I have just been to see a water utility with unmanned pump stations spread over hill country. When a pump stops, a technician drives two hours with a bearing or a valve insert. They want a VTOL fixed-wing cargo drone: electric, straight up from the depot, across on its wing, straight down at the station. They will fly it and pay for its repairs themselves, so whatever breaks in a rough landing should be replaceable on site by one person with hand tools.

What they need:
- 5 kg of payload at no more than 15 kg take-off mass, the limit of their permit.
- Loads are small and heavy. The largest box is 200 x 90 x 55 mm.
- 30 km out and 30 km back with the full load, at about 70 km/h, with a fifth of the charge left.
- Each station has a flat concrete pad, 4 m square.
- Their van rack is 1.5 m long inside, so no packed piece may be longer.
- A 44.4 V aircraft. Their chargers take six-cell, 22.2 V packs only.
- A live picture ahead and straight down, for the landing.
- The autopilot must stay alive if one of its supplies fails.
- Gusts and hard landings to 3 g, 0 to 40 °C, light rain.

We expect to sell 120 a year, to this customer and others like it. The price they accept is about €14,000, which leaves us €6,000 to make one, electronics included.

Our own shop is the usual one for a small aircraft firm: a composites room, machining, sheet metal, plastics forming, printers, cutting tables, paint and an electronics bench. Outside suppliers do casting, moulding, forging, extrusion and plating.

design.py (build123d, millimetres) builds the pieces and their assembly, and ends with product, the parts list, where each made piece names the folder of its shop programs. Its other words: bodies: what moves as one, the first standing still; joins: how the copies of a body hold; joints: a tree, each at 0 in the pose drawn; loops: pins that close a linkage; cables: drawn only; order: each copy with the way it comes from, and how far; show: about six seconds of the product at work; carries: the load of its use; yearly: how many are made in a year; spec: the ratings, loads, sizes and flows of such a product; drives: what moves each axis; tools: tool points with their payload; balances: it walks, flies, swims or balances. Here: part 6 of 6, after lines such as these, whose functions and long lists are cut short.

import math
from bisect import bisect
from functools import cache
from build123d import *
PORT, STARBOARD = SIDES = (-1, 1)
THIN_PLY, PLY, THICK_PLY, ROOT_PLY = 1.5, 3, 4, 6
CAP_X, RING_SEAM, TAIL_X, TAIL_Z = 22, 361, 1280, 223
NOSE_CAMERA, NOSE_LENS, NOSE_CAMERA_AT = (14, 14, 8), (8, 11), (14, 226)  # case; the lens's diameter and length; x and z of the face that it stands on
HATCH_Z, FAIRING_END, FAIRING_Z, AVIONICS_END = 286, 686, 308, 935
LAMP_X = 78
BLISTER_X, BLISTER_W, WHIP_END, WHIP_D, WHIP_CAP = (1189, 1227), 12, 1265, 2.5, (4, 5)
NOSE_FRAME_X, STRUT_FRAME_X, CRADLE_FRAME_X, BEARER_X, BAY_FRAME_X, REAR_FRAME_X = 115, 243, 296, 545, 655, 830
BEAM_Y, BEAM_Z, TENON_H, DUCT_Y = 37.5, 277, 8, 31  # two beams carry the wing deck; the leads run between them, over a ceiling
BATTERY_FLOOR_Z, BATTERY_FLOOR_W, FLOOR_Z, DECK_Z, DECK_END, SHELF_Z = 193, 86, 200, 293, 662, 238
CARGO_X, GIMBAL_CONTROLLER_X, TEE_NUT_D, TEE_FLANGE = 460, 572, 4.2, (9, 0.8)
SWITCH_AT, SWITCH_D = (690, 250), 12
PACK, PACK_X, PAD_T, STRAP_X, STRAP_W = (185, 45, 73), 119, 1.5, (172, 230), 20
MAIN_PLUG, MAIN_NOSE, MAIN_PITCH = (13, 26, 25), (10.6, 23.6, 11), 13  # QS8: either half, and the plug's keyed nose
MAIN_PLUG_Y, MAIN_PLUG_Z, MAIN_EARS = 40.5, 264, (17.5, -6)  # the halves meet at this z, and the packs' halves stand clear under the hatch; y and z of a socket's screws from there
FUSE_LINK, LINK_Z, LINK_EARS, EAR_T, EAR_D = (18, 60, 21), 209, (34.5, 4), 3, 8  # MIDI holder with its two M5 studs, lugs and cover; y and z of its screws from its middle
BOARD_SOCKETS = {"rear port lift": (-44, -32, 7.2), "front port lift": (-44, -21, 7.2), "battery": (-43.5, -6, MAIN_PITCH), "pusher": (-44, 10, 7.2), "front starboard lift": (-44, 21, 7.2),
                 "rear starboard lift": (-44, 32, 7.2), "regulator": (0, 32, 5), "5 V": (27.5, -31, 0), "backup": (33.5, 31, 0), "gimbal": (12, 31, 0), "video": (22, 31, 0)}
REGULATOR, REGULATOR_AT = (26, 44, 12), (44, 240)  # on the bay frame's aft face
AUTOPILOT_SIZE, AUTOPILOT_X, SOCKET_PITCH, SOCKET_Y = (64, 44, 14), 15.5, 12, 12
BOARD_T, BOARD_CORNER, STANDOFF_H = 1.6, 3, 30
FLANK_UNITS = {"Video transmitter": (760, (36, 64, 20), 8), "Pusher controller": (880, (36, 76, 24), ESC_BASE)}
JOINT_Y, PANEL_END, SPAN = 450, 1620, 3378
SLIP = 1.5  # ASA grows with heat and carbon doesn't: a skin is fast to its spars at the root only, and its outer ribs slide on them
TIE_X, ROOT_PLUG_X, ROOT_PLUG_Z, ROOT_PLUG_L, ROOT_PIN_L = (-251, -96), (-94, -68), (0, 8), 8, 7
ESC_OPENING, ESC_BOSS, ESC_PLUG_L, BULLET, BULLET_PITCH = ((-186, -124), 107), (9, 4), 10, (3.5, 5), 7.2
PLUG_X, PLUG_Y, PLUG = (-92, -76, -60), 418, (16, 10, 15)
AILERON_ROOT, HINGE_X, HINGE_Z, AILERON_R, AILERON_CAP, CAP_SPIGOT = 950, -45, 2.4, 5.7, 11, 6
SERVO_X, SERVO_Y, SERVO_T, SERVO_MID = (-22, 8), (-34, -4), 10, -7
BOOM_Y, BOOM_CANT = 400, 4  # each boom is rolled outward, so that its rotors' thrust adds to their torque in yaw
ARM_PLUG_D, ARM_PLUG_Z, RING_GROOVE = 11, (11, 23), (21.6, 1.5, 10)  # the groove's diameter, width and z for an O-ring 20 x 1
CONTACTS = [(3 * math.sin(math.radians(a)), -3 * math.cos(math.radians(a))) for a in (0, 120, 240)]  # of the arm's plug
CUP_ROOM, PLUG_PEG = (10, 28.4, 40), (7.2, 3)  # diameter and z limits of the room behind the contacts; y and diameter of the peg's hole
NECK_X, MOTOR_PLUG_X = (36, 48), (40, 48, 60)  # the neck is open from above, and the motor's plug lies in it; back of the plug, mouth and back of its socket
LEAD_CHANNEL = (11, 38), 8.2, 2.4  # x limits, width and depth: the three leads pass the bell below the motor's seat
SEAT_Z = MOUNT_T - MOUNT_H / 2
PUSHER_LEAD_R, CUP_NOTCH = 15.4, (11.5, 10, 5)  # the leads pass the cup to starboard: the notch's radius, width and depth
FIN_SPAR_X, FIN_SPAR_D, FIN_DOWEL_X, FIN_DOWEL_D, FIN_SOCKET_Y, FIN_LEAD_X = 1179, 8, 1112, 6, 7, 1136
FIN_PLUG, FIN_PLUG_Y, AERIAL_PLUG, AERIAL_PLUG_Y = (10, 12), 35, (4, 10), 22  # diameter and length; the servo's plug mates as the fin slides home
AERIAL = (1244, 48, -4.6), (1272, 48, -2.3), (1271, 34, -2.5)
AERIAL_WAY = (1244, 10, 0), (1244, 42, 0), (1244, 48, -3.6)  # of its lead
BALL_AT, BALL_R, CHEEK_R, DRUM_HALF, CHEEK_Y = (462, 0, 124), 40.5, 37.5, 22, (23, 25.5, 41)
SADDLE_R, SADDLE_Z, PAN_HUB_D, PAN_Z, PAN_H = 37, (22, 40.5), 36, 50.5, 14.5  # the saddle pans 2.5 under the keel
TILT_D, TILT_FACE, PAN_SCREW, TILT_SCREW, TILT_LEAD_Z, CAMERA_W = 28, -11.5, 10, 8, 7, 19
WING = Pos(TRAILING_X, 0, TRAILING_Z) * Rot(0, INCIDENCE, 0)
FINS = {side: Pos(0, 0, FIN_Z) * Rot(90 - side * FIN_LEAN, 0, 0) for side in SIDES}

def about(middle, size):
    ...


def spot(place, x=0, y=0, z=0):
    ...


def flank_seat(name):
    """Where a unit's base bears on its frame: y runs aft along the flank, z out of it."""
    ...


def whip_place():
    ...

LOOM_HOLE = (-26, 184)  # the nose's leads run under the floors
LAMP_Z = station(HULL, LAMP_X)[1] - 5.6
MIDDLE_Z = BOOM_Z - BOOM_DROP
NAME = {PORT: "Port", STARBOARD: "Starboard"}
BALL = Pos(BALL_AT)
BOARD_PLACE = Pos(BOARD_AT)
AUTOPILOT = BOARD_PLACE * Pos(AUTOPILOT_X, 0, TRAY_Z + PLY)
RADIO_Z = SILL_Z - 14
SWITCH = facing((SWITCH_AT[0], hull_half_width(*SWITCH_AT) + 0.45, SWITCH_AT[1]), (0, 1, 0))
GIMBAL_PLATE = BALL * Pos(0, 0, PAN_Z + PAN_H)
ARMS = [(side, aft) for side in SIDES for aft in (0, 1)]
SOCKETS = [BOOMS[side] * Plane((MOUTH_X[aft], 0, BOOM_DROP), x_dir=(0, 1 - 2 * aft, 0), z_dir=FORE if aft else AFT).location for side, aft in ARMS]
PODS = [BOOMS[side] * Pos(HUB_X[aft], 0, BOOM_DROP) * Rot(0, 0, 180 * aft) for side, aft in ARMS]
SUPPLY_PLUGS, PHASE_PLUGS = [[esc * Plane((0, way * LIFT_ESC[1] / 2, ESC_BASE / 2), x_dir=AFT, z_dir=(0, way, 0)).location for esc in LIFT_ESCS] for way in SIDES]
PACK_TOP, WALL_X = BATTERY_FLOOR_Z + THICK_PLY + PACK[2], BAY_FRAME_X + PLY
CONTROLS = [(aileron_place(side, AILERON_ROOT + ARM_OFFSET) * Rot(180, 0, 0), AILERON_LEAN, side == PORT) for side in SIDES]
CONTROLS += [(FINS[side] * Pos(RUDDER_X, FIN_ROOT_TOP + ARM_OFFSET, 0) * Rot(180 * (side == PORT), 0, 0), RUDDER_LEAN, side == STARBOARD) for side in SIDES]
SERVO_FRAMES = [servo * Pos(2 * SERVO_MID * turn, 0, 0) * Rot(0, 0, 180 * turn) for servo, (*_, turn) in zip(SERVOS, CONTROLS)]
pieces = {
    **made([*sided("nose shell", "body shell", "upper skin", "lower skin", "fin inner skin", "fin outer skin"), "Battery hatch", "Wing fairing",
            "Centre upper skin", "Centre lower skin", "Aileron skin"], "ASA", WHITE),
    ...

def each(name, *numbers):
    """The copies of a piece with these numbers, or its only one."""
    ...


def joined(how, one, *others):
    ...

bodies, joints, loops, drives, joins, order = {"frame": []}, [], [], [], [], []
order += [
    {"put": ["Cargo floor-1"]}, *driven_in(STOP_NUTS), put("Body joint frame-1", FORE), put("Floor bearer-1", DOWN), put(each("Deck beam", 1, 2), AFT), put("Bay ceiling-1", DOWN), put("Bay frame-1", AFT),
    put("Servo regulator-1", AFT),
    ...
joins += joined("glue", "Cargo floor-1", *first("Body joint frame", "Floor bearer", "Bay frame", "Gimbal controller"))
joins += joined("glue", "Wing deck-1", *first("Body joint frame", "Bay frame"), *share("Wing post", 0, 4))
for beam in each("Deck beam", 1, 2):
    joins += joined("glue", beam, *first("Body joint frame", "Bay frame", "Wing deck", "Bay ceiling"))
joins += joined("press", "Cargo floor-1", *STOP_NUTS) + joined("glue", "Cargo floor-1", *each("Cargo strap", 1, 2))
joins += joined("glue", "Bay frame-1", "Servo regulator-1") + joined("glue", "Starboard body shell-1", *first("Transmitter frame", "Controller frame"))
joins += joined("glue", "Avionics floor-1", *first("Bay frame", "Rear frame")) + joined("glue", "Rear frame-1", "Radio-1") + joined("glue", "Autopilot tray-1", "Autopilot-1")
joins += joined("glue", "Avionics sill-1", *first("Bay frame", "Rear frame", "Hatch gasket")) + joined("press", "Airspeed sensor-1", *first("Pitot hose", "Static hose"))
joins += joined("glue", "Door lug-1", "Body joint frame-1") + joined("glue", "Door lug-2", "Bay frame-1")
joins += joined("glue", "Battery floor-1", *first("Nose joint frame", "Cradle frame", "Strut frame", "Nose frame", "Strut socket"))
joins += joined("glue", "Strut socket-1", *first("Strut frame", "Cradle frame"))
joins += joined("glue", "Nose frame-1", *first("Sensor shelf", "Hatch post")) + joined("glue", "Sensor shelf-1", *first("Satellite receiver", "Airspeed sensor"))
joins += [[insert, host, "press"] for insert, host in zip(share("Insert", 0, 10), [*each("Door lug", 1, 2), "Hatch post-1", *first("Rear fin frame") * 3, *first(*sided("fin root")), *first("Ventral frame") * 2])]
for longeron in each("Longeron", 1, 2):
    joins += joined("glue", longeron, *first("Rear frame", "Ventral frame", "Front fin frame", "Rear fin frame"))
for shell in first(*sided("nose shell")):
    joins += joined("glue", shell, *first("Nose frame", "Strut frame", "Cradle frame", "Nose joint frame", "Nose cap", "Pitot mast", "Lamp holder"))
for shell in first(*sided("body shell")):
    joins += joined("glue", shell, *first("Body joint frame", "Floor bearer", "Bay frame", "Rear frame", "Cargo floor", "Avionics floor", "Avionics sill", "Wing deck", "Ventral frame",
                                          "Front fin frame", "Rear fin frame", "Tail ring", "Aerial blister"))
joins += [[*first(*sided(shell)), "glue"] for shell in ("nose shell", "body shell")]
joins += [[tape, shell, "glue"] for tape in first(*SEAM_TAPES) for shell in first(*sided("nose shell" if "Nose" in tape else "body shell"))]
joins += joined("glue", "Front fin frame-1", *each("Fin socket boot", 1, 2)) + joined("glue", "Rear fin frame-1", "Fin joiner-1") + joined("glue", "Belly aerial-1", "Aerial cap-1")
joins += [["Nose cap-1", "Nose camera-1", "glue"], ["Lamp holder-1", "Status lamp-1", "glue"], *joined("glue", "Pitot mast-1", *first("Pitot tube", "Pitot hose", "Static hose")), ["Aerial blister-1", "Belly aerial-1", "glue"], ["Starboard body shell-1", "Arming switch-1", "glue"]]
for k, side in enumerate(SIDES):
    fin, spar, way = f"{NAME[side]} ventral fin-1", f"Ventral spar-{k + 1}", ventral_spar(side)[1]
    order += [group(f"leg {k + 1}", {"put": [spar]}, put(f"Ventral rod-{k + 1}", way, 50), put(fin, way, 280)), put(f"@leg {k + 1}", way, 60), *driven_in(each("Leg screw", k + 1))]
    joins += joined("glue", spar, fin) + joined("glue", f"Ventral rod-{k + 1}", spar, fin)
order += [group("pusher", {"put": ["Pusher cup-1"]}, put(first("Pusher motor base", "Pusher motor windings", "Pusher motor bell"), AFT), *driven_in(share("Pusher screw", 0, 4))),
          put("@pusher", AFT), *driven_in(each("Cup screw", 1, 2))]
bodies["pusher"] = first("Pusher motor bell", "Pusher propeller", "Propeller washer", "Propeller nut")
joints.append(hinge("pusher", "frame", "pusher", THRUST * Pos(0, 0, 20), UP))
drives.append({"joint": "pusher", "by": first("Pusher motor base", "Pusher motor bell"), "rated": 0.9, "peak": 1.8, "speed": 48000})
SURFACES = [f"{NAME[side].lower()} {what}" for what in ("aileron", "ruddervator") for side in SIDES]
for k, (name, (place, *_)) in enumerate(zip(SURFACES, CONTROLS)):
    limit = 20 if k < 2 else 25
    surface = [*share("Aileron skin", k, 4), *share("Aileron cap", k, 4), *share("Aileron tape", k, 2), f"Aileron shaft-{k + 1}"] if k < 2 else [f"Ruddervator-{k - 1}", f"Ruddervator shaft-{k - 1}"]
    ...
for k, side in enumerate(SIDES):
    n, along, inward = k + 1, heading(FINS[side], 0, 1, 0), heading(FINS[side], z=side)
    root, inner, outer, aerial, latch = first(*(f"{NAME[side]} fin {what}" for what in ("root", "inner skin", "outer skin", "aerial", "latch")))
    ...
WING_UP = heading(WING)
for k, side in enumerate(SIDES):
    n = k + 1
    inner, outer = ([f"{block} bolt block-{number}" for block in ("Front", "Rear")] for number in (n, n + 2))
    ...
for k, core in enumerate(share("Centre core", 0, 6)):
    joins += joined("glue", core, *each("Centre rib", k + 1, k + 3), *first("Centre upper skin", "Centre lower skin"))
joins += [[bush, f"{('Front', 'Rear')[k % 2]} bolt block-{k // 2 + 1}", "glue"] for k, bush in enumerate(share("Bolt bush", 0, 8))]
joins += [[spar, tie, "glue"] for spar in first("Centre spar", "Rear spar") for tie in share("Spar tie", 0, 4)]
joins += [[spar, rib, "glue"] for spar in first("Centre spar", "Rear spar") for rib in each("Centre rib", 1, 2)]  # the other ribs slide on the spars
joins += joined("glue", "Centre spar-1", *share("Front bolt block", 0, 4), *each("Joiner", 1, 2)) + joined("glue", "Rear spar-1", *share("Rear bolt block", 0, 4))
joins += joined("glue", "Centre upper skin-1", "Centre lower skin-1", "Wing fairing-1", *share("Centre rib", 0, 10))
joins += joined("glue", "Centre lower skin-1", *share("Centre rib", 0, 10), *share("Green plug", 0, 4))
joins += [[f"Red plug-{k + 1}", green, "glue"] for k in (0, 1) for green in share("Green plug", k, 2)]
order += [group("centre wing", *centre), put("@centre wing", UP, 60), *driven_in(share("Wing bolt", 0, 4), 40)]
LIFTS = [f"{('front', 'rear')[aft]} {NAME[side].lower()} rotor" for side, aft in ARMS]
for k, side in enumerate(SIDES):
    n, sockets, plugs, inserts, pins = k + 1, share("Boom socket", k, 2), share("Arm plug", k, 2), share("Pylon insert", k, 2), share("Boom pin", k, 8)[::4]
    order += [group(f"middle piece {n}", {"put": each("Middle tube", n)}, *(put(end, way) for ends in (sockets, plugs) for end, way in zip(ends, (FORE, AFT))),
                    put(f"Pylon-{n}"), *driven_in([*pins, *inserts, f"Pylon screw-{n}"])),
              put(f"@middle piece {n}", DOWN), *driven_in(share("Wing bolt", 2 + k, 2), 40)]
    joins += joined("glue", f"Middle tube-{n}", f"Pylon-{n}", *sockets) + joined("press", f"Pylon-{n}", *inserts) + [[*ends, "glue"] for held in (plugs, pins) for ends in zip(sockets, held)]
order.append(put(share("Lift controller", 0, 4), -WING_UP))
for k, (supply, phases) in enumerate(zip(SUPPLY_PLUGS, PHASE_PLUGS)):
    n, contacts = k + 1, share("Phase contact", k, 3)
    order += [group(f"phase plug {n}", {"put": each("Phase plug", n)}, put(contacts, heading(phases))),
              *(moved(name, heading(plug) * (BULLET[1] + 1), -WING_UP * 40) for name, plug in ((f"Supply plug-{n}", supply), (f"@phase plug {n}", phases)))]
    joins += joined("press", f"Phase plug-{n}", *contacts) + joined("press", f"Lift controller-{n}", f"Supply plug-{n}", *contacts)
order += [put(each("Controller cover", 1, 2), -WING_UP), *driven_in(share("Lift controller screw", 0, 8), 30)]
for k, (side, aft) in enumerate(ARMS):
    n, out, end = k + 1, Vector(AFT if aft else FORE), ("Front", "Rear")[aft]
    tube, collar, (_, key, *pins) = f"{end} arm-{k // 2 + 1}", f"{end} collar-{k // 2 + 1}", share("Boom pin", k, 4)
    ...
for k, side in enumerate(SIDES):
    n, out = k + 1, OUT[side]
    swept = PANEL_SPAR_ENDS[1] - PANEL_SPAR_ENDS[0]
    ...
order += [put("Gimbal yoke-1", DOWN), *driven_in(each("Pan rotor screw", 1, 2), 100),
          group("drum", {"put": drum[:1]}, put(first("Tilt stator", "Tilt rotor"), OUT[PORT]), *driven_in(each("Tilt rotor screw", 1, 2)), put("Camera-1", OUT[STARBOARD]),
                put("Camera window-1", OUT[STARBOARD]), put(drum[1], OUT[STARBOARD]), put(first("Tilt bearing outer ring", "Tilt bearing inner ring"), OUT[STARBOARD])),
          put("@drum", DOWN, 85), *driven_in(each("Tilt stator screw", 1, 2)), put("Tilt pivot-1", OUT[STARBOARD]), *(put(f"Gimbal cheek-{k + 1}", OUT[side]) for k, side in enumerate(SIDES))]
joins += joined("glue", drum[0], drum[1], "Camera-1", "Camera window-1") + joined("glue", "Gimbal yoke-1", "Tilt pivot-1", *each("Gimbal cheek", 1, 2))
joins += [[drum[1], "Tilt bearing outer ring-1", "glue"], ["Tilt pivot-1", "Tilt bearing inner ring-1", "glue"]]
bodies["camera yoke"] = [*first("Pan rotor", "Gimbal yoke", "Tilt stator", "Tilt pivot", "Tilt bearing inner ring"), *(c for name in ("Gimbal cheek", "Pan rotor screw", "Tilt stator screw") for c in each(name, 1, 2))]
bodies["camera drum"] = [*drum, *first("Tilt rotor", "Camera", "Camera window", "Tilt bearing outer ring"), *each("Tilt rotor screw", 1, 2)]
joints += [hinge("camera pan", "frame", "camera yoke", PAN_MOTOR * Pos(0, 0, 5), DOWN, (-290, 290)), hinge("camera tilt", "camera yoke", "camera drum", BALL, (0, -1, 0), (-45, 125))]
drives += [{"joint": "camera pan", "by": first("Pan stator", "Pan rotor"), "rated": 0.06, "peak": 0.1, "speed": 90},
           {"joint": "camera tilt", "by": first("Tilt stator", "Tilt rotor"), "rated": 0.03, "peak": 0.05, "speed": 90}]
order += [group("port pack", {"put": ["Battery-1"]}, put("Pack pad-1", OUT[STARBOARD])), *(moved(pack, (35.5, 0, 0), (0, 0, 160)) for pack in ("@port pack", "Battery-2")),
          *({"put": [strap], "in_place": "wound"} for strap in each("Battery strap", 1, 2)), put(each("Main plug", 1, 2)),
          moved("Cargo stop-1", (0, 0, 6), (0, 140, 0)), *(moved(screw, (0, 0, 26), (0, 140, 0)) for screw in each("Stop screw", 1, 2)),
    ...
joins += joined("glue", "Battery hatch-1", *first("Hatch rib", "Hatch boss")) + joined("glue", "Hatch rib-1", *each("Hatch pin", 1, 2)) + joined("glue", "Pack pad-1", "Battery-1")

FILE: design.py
joins += [[*ends, "press"] for ends in zip(each("Main plug", 1, 2), each("Main socket", 1, 2))]
for strap in each("Battery strap", 1, 2):
    joins += joined("tie", strap, "Battery floor-1", *each("Battery", 1, 2))

# ================================================================ cables

def lead(d, colour, *corners, bodies=()):
    """A cable along the corners, each rounded to a little over three diameters. Its last corners lie on the bodies named."""
    points = [Vector(corner) for corner in corners]
    owners = ["frame"] * (len(points) - len(bodies)) + list(bodies)
    ways = [(b - a).normalized() for a, b in zip(points, points[1:])]
    through = [(owners[0], points[0], ways[0])]
    for k in range(1, len(points) - 1):
        room = min((points[k + way] - points[k]).length * (0.49 if 0 < k + way < len(points) - 1 else 0.9) for way in (-1, 1))
        back = min(max(3.5 * d * math.tan(math.radians(ways[k - 1].get_angle(ways[k])) / 2), 2 * d), room)
        through += [(owners[k], points[k] - ways[k - 1] * back, ways[k - 1]), (owners[k], points[k] + ways[k] * back, ways[k])]
    through.append((owners[-1], points[-1], ways[-1]))
    return {"d": d, "finish": f"{colour} rubber", "through": [[body, [round(v, 2) for v in point], [round(v, 3) for v in way]] for body, point, way in through]}


def terminal(name, pole=0):
    """A pole of a socket on the power board: 1 is plus, -1 minus."""
    x, y, pitch = BOARD_SOCKETS[name]
    return spot(BOARD_PLACE, x + pole * pitch / 2, y, BOARD_T)


def port_of(column, side, shift=0, rise=276):
    """Out of one of the autopilot's sockets, and up."""
    floor = spot(AUTOPILOT, (column - 2) * SOCKET_PITCH + shift, side * SOCKET_Y, AUTOPILOT_SIZE[2] - 3)
    return [floor, Vector(floor.X, floor.Y, rise)]


def in_wing(side, *corners):
    return [spot(WING, x, side * y, z) for x, y, z in corners]


def into_wing(side, y, z, x, height):
    """Forward through the duct under the deck, in the lane at y, and up into the wing at its x."""
    top = spot(WING, x, side * y, height)
    return [(FAIRING_END - 2, top.Y, z), (top.X, top.Y, z), top]


def to_servo(k, end, reach, shift=0):
    """Into the aft (1) or front (-1) end of a servo."""
    way = -end if CONTROLS[k][2] else end
    return [spot(SERVO_FRAMES[k], SERVO_MID + way * x, -21, shift) for x in (reach, 15)]


def unit_back(name, along, up):
    """On the back of a unit in the flank."""
    return spot(flank_seat(name), up, along, -FLANK_UNITS[name][2])


def under_floor(side, shift):
    """Down ahead of the power board, and forward below the cargo floor."""
    return [(682 + shift, side * (43 + shift), 276 + shift), (682 + shift, side * (30 + shift), 185), (560, side * (30 + shift), 185)]


POLES = ((1, "red"), (-1, "black"))
MAIN_X, (SOCKET_FOOT, PLUG_TOP) = RING_SEAM - PLY - EAR_T - MAIN_PLUG[0] / 2, about(MAIN_PLUG_Z, 2 * MAIN_PLUG[2])
PLUG_FACE, ROOT_FACE = about(PLUG_Y, PLUG[1]), (JOINT_Y - SLIP - ROOT_PLUG_L, JOINT_Y + 0.2 + ROOT_PLUG_L)
POWER_Z, SIGNAL_Z = BEAM_Z + 2, BEAM_Z + 4.8  # two layers in the duct
CHANNEL_Z = SEAT_Z - LEAD_CHANNEL[2] + 1.25  # the phases lie on the channel's floor

# Rails
#   44.4 V, 60 A in hover and 180 A at peak, when the pusher joins four lift motors at full torque: two like 6S packs (240 A for 30 s), each on its own keyed anti-spark plug (the isolator);
#     the 200 A fuse joins the sockets' outer poles and puts the packs in series; 8 AWG from the inner poles to the power board's keyed QS8 socket and its shunt
#   7.4 V 10 A: the servo regulator, behind its own 5 A fuse and plug on the power board
#   5 V 2 A, twice: two step-down converters, each with its own 2 A fuse, socket and cable to one of the autopilot's two power inputs; either alone carries the flight controls
#   12 V 2 A: a third converter behind a 2 A fuse of its own
# Loads; the power leads are PTFE-insulated
#   4 lift motors, 15 A from the rail in hover, 35 A (45 A in a phase) at peak: a 60 A controller each in the centre wing, with its own XT60 socket on the board and a 12 AWG pair to its supply plug;
#     three 14 AWG phases from its phase plug through boom, arm plug and motor plug, and under the lead clamp to the windings
#   pusher motor, 40 A (50 A in a phase): the 80 A controller in the starboard flank; an XT60 socket and a 10 AWG pair from the board, three 14 AWG phases through the tail frames and the cup's notch
#   4 servos with their position sensors, 2 A each at stall: the autopilot's 7.4 V servo rail; through the green and red plugs and the root plugs to the ailerons, through the fin plugs to the ruddervators
#   the third plug under each wing is the set-up port of its two controllers, through the autopilot
#   pan and tilt motors, their encoders and the camera, 1 A: the gimbal controller on 12 V; a slip ring in the pan motor, then flat cable
#   video transmitter, 0.5 A on 12 V: the camera's signal comes through the slip ring and the gimbal controller; a coaxial lead goes to the belly aerial
#   nose camera, 0.1 A on 12 V: power and picture share one lead to the transmitter's second input
#   satellite receiver, airspeed sensor, lamp and radio: the autopilot's 5 V ports; two coaxial leads from the radio through the aerial plugs to the fins' aerials
#   arming switch: the autopilot's safety input; when it opens, or the radio cuts, all five controllers lose their signal and stop
cables = []
for pole, colour in POLES:
    for side in SIDES:
        pack_y, y = side * PACK[1] / 2 + pole * MAIN_PITCH / 2, side * MAIN_PLUG_Y + pole * MAIN_PITCH / 2
        x = PACK_X + PACK[0] - 12
        cables.append(lead(5, colour, (x, pack_y, PACK_TOP), (x, pack_y, PLUG_TOP + 17), (MAIN_X, y, PLUG_TOP + 17), (MAIN_X, y, PLUG_TOP)))
    inner, outer, end = -pole * (MAIN_PLUG_Y - MAIN_PITCH / 2), pole * (MAIN_PLUG_Y + MAIN_PITCH / 2), terminal("battery", pole)
    cables += [lead(5, colour, (MAIN_X, outer, SOCKET_FOOT), (MAIN_X, outer, LINK_Z), (MAIN_X, pole * FUSE_LINK[1] / 2, LINK_Z)),
               lead(5, colour, (MAIN_X, inner, SOCKET_FOOT), (MAIN_X, inner, SOCKET_FOOT - 17), (MAIN_X, -3 * pole, SOCKET_FOOT - 17), (MAIN_X, -3 * pole, 284), (420, -3 * pole, 284),
                    (640, end.Y - 3 * pole, 279.6), (end.X, end.Y - 3 * pole, 279.6), (end.X, end.Y, 240), end)]
    start, end = terminal("pusher", pole), unit_back("Pusher controller", -26, -2.2 * pole)
    cables.append(lead(4, colour, start, (start.X, start.Y, end.Z), (end.X - 3, start.Y, end.Z), end))

for k, (side, aft) in enumerate(ARMS):
    supply, phases, socket, pod = SUPPLY_PLUGS[k], PHASE_PLUGS[k], SOCKETS[k], PODS[k]
    for pole, colour in POLES:
        start, x, lane = terminal(f"{('front', 'rear')[aft]} {NAME[side].lower()} lift", pole), -180 + 8 * aft + 2 * pole, 19.5 + 7.2 * aft + 1.8 * pole
        cables.append(lead(3.4, colour, start, (start.X, start.Y, 245), (start.X, side * lane, POWER_Z), *into_wing(side, lane, POWER_Z, x, 2)[1:], *in_wing(side, (x, 190, 2)),
                           *(spot(supply, -side * pole * BULLET_PITCH / 2, 0, ESC_PLUG_L + out) for out in (30, 0))))
    x = -162 + 3 * aft
    cables.append(lead(1.8, "white", *port_of(0, side, 2 * aft - 4, SIGNAL_Z), *into_wing(side, 18 + 2 * aft, SIGNAL_Z, x, 7.5), *in_wing(side, (x, 190, 7.5)),
                       *(spot(supply, 0, 0, ESC_PLUG_L + out) + WING_UP * 2.5 for out in (30, 0))))
    for phase, (contact_x, contact_y) in zip((-1, 0, 1), CONTACTS):
        top = spot(WING, -174 + 18 * aft + 2.7 * phase, side * BOOM_Y, 4)
        to_plug = [spot(socket, contact_x * narrow, contact_y * narrow - drop, z) for narrow, drop, z in ((0.6, 2.4, 80), (0.6, 2.4, CUP_ROOM[2] - 0.5), (1, 0, CUP_ROOM[1] + 2.5), (1, 0, CUP_ROOM[1]))]
        cables += [lead(2.5, "black", *(spot(phases, -side * phase * BULLET_PITCH, 0, ESC_PLUG_L + out) for out in (0, 6)), top, (top.X, top.Y, MIDDLE_Z + (2 * aft - 1) * phase * 2.7), *to_plug),
                   lead(2.5, "black", spot(socket, contact_x, contact_y, ARM_PLUG_Z[0]), spot(pod, MOTOR_PLUG_X[2], contact_x, contact_y)),
                   lead(2.5, "black", *(spot(pod, x, 2.7 * phase, z) for x, z in ((MOTOR_PLUG_X[0], -3.2), (37.2, -3.2), (32, CHANNEL_Z), (18, CHANNEL_Z), (9, 0))))]

for k, side in enumerate(SIDES):
    for n, colour in enumerate(("orange", "red", "green")):
        x = -88 + 7 * n
        cables.append(lead(1.8, colour, *port_of(0, side, 2 * n, SIGNAL_Z), *into_wing(side, 22 + 2 * n, SIGNAL_Z, x, 4), *in_wing(side, (x, 393, 4), (PLUG_X[n], 406, -1), (PLUG_X[n], PLUG_FACE[0], -1))))
        if n < 2:
            cables += [lead(1.8, colour, *in_wing(side, (PLUG_X[n], PLUG_FACE[1], -1), (PLUG_X[n], 427, -1), (x, 438, 4), (x, ROOT_FACE[0], 4))),
                       lead(1.8, colour, *in_wing(side, (x, ROOT_FACE[1], 4), (x, 480, 4), (-80, 530, 3 + 2 * n), (-80, AILERON_ROOT + 6, 3 + 2 * n)), *to_servo(k, 1, 34, 1 - 2 * n))]
    fin = FINS[side]
    for shift, colour in ((0, "orange"), (2, "red")):
        start = port_of(4, side, -1 - shift, 276 + shift)
        tail = [(start[1].X, side * 34, 276 + shift), (823 + shift, side * 34, 276 + shift), (823 + shift, side * 34, 246 + shift), (935, side * 28, 246 + shift), (1060, side * 3, 248 + shift),
                (1120, side * 3, 245.5 + shift)]
        root = [spot(fin, x, y, side * (shift - 1)) for x, y in ((FIN_LEAD_X, 9), (FIN_LEAD_X, FIN_PLUG_Y - FIN_PLUG[1]), (FIN_LEAD_X, FIN_PLUG_Y + FIN_PLUG[1]), (FIN_LEAD_X, 54), (1122, 68))]
        cables += [lead(1.8, colour, *start, *tail, *root[:2]), lead(1.8, colour, *root[2:], *to_servo(2 + k, -1, 30, shift - 1))]
    inside, *outside = [spot(fin, x, y, z * side) for x, y, z in AERIAL_WAY]
    plug = [spot(fin, AERIAL[0][0], AERIAL_PLUG_Y + length) for length in (0, AERIAL_PLUG[1])]
    slack = [(1150, side * 1.3, 252), (1195, side * 1.3, 252), (1212, side * 3, 222), (1230, side * 3, 222)]
    cables += [lead(1.2, "grey", (824, side * 2, RADIO_Z - 13), (824, side * 2, 249), (1060, side * 1.3, 246), *slack, inside, plug[0]), lead(1.2, "grey", plug[1], *outside)]

for phase in (-1, 0, 1):
    y, z = 2.6 * phase, TAIL_Z - 13
    start = unit_back("Pusher controller", 26 + y, -11)
    cables.append(lead(2.5, "black", start, (start.X - 4, y, start.Z), (1000, y, start.Z), (1070, y, z), (1195, y, z), (1250, PUSHER_LEAD_R, TAIL_Z + y), (TAIL_X + 1, PUSHER_LEAD_R, TAIL_Z + y)))

start = port_of(4, PORT, 2, 274)
blister = Vector(sum(BLISTER_X) / 2, 0, whip_place().position.Z - 0.4)
(unit_y, unit_z), regulator = REGULATOR_AT, WALL_X + REGULATOR[2]
signal, coax = unit_back("Pusher controller", -26, -9), unit_back("Video transmitter", 26, -8)
video, picture, view = unit_back("Video transmitter", 18, -2), unit_back("Video transmitter", -26, -16), unit_back("Video transmitter", -20, -16)
backup = spot(AUTOPILOT, BOARD_SOCKETS["backup"][0] - AUTOPILOT_X, 0, AUTOPILOT_SIZE[2] - 3)
cables += [
    lead(1.8, "white", *start, (start[1].X, -30.5, 274), (820, -30.5, 274), (820, -30.5, 240), (838, -14, signal.Z), (signal.X - 3, -14, signal.Z), signal),
    lead(1.2, "grey", coax, (coax.X, 46, coax.Z), (816, 46, coax.Z), (816, -38, coax.Z), (840, -38, unit_z), (935, -24, unit_z), (1060, 0, 246), (1150, 0, 252), (1197, 0, 252), (blister.X, -8, 225), (blister.X, -8, 208),
         (blister.X, 0, 200), blister, whip_place().position),
    lead(2, "black", *port_of(2, PORT, 0, 284), (805, -SOCKET_Y, 284), (810, -SOCKET_Y, RADIO_Z), (REAR_FRAME_X - 11, -SOCKET_Y, RADIO_Z)),
    lead(2, "red", *port_of(2, STARBOARD, 0, 284), (730, 38, 284), (SWITCH_AT[0], 38, 272), (SWITCH_AT[0], 38, SWITCH_AT[1]), spot(SWITCH, z=-20)),
    lead(2.4, "red", terminal("5 V"), (*tuple(terminal("5 V"))[:2], 280), *port_of(3, PORT, 0, 280)[::-1]),
    lead(2.4, "red", terminal("backup"), (backup.X, terminal("backup").Y, 281), (backup.X, backup.Y, 281), backup),
    *(lead(2, colour, start, (start.X, start.Y, 233 + pole), (738, unit_y, 233 + pole), (regulator, unit_y, 233 + pole)) for pole, colour in POLES for start in [terminal("regulator", pole)]),
    *(lead(2.4, colour, (regulator, unit_y + 1.3 * pole, unit_z + 15), (700, unit_y + 1.3 * pole, unit_z + 15), (730, 36 + 1.3 * pole, 278), (end[1].X, 36 + 1.3 * pole, 278), *end[::-1])
      for pole, colour in POLES for end in [port_of(3, STARBOARD, -1.3 * pole, 278)]),
    lead(1.8, "white", *port_of(1, STARBOARD), *under_floor(STARBOARD, 0)[:2], (630, 30, 185), (582, 12, 180), (582, 12, FLOOR_Z - 7)),
    lead(2, "red", terminal("gimbal"), terminal("gimbal") + (0, 0, 18), (735, 48, 228), (690, 44, 228), (690, 26, 185), (630, 26, 185), (582, 6, 178), (582, 6, FLOOR_Z - 7)),
    lead(2, "red", terminal("video"), (*tuple(terminal("video"))[:2], video.Z), video),
    lead(1.8, "yellow", (582, -6, FLOOR_Z - 7), (582, -6, 180), (630, 22, 185), (695, 22, 185), (695, 43, 206), (715, 45, picture.Z), (picture.X, 45, picture.Z), picture),
    lead(1.6, "yellow", view, (view.X, 43, view.Z), (710, 43, 206), (702, 18, 189), (560, 18, 189), (510, 30, 186), (420, 30, 185), (380, -LOOM_HOLE[0], LOOM_HOLE[1]), (235, -LOOM_HOLE[0], LOOM_HOLE[1]),
         (150, 0.9, 183.5), (105, 0.9, 183.5), (70, 12, 194), (42, 4.5, 222), (NOSE_CAMERA_AT[0] + NOSE_CAMERA[2], 4.5, 222)),
]
for n, device in enumerate(([(98, 0, SHELF_Z - 10)], [(60, -5, 215), (60, -5, 247), (NOSE_FRAME_X - 38.3, -5, 247)],
                            [(56, 5, 212), (56, 5, 256), (LAMP_X, 0, 258), (LAMP_X, 0, LAMP_Z - 4)])):
    shift = 1.8 * (n - 1)
    cables.append(lead(1.6, "black", *port_of(1, PORT, shift, 276 + shift), *under_floor(PORT, shift), (420, -30 - shift, 185), (380, LOOM_HOLE[0] - shift, LOOM_HOLE[1]),
                       (235, LOOM_HOLE[0] - shift, LOOM_HOLE[1]), (150, -shift, 185.5), (105, -shift, 185.5), *device))

cables += [lead(1.2, "black", *((GIMBAL_CONTROLLER_X - 10, 5, z) for z in (FLOOR_Z - 7, 186.5)), (BALL_AT[0] + 16.8, 5, 186.5)),
           lead(1.2, "grey", *((GIMBAL_CONTROLLER_X - 10, 0, z) for z in (FLOOR_Z - 7, 186.5)), (530, 0, 186.5), (505, 0, 197), (BALL_AT[0] + 3, 0, 197), (BALL_AT[0] + 3, 0, GIMBAL_PLATE.position.Z))]
for side in SIDES:
    over_drum = [(0, side * y, z) for y, z in ((2.8, PAN_Z), (1.5, 40.9), (8, 40.7), (16, 39.7), (22.6, 38.6), (22.5, 22), (29, 22), (29, TILT_LEAD_Z * (side == PORT)))]
    ends = [(0, -CHEEK_Y[0], TILT_LEAD_Z)] if side == PORT else [(0, 16, 0), (0, CAMERA_W / 2, 0)]
    corners = [spot(BALL, *point) for point in over_drum + ends]
    cables.append(lead(0.5, "orange", *corners, bodies=["camera yoke"] * (len(corners) - 1) + ["camera yoke" if side == PORT else "camera drum"]))

SPIN = dict(zip(LIFTS, (-1, 1, 1, -1)))

product = {
    "name": "VT15 VTOL fixed-wing cargo drone",
    "yearly": 120,
    "pieces": pieces,
    "bodies": bodies,
    "joins": joins,
    "joints": joints,
    "loops": loops,
    "drives": drives,
    "tools": [{"on": "Cargo floor-1", "at": [CARGO_X, 0, FLOOR_Z + PLY], "payload_kg": 5}],
    "carries": [{"on": ["Cargo floor-1"], "newtons": 49}],
    "balances": True,
    "cables": cables,
    "order": order,
    "show": [
        {"move": dict(zip(SURFACES, (20, -20, 25, 25))), "seconds": 0.6},
        {"move": dict(zip(SURFACES, (-20, 20, -25, -25))), "seconds": 0.8},
        {"move": {**dict.fromkeys(SURFACES, 0), **{name: way * 1080 for name, way in SPIN.items()}, "camera tilt": 90}, "seconds": 1.8, "steady": True},
        {"move": {**{name: way * 1800 for name, way in SPIN.items()}, "pusher": 720, "camera pan": 150}, "seconds": 1.2, "steady": True},
        {"move": {**dict(zip(SURFACES, (10, -10, 12, -12))), "pusher": 2160, "camera pan": -150, "camera tilt": 30}, "seconds": 1.8, "steady": True},
    ],
    "spec": {"size": [1500, SPAN, 500], "grams": 10000,  # 15 kg at take-off, less 5 kg of payload
             "volts": 44.4},
}
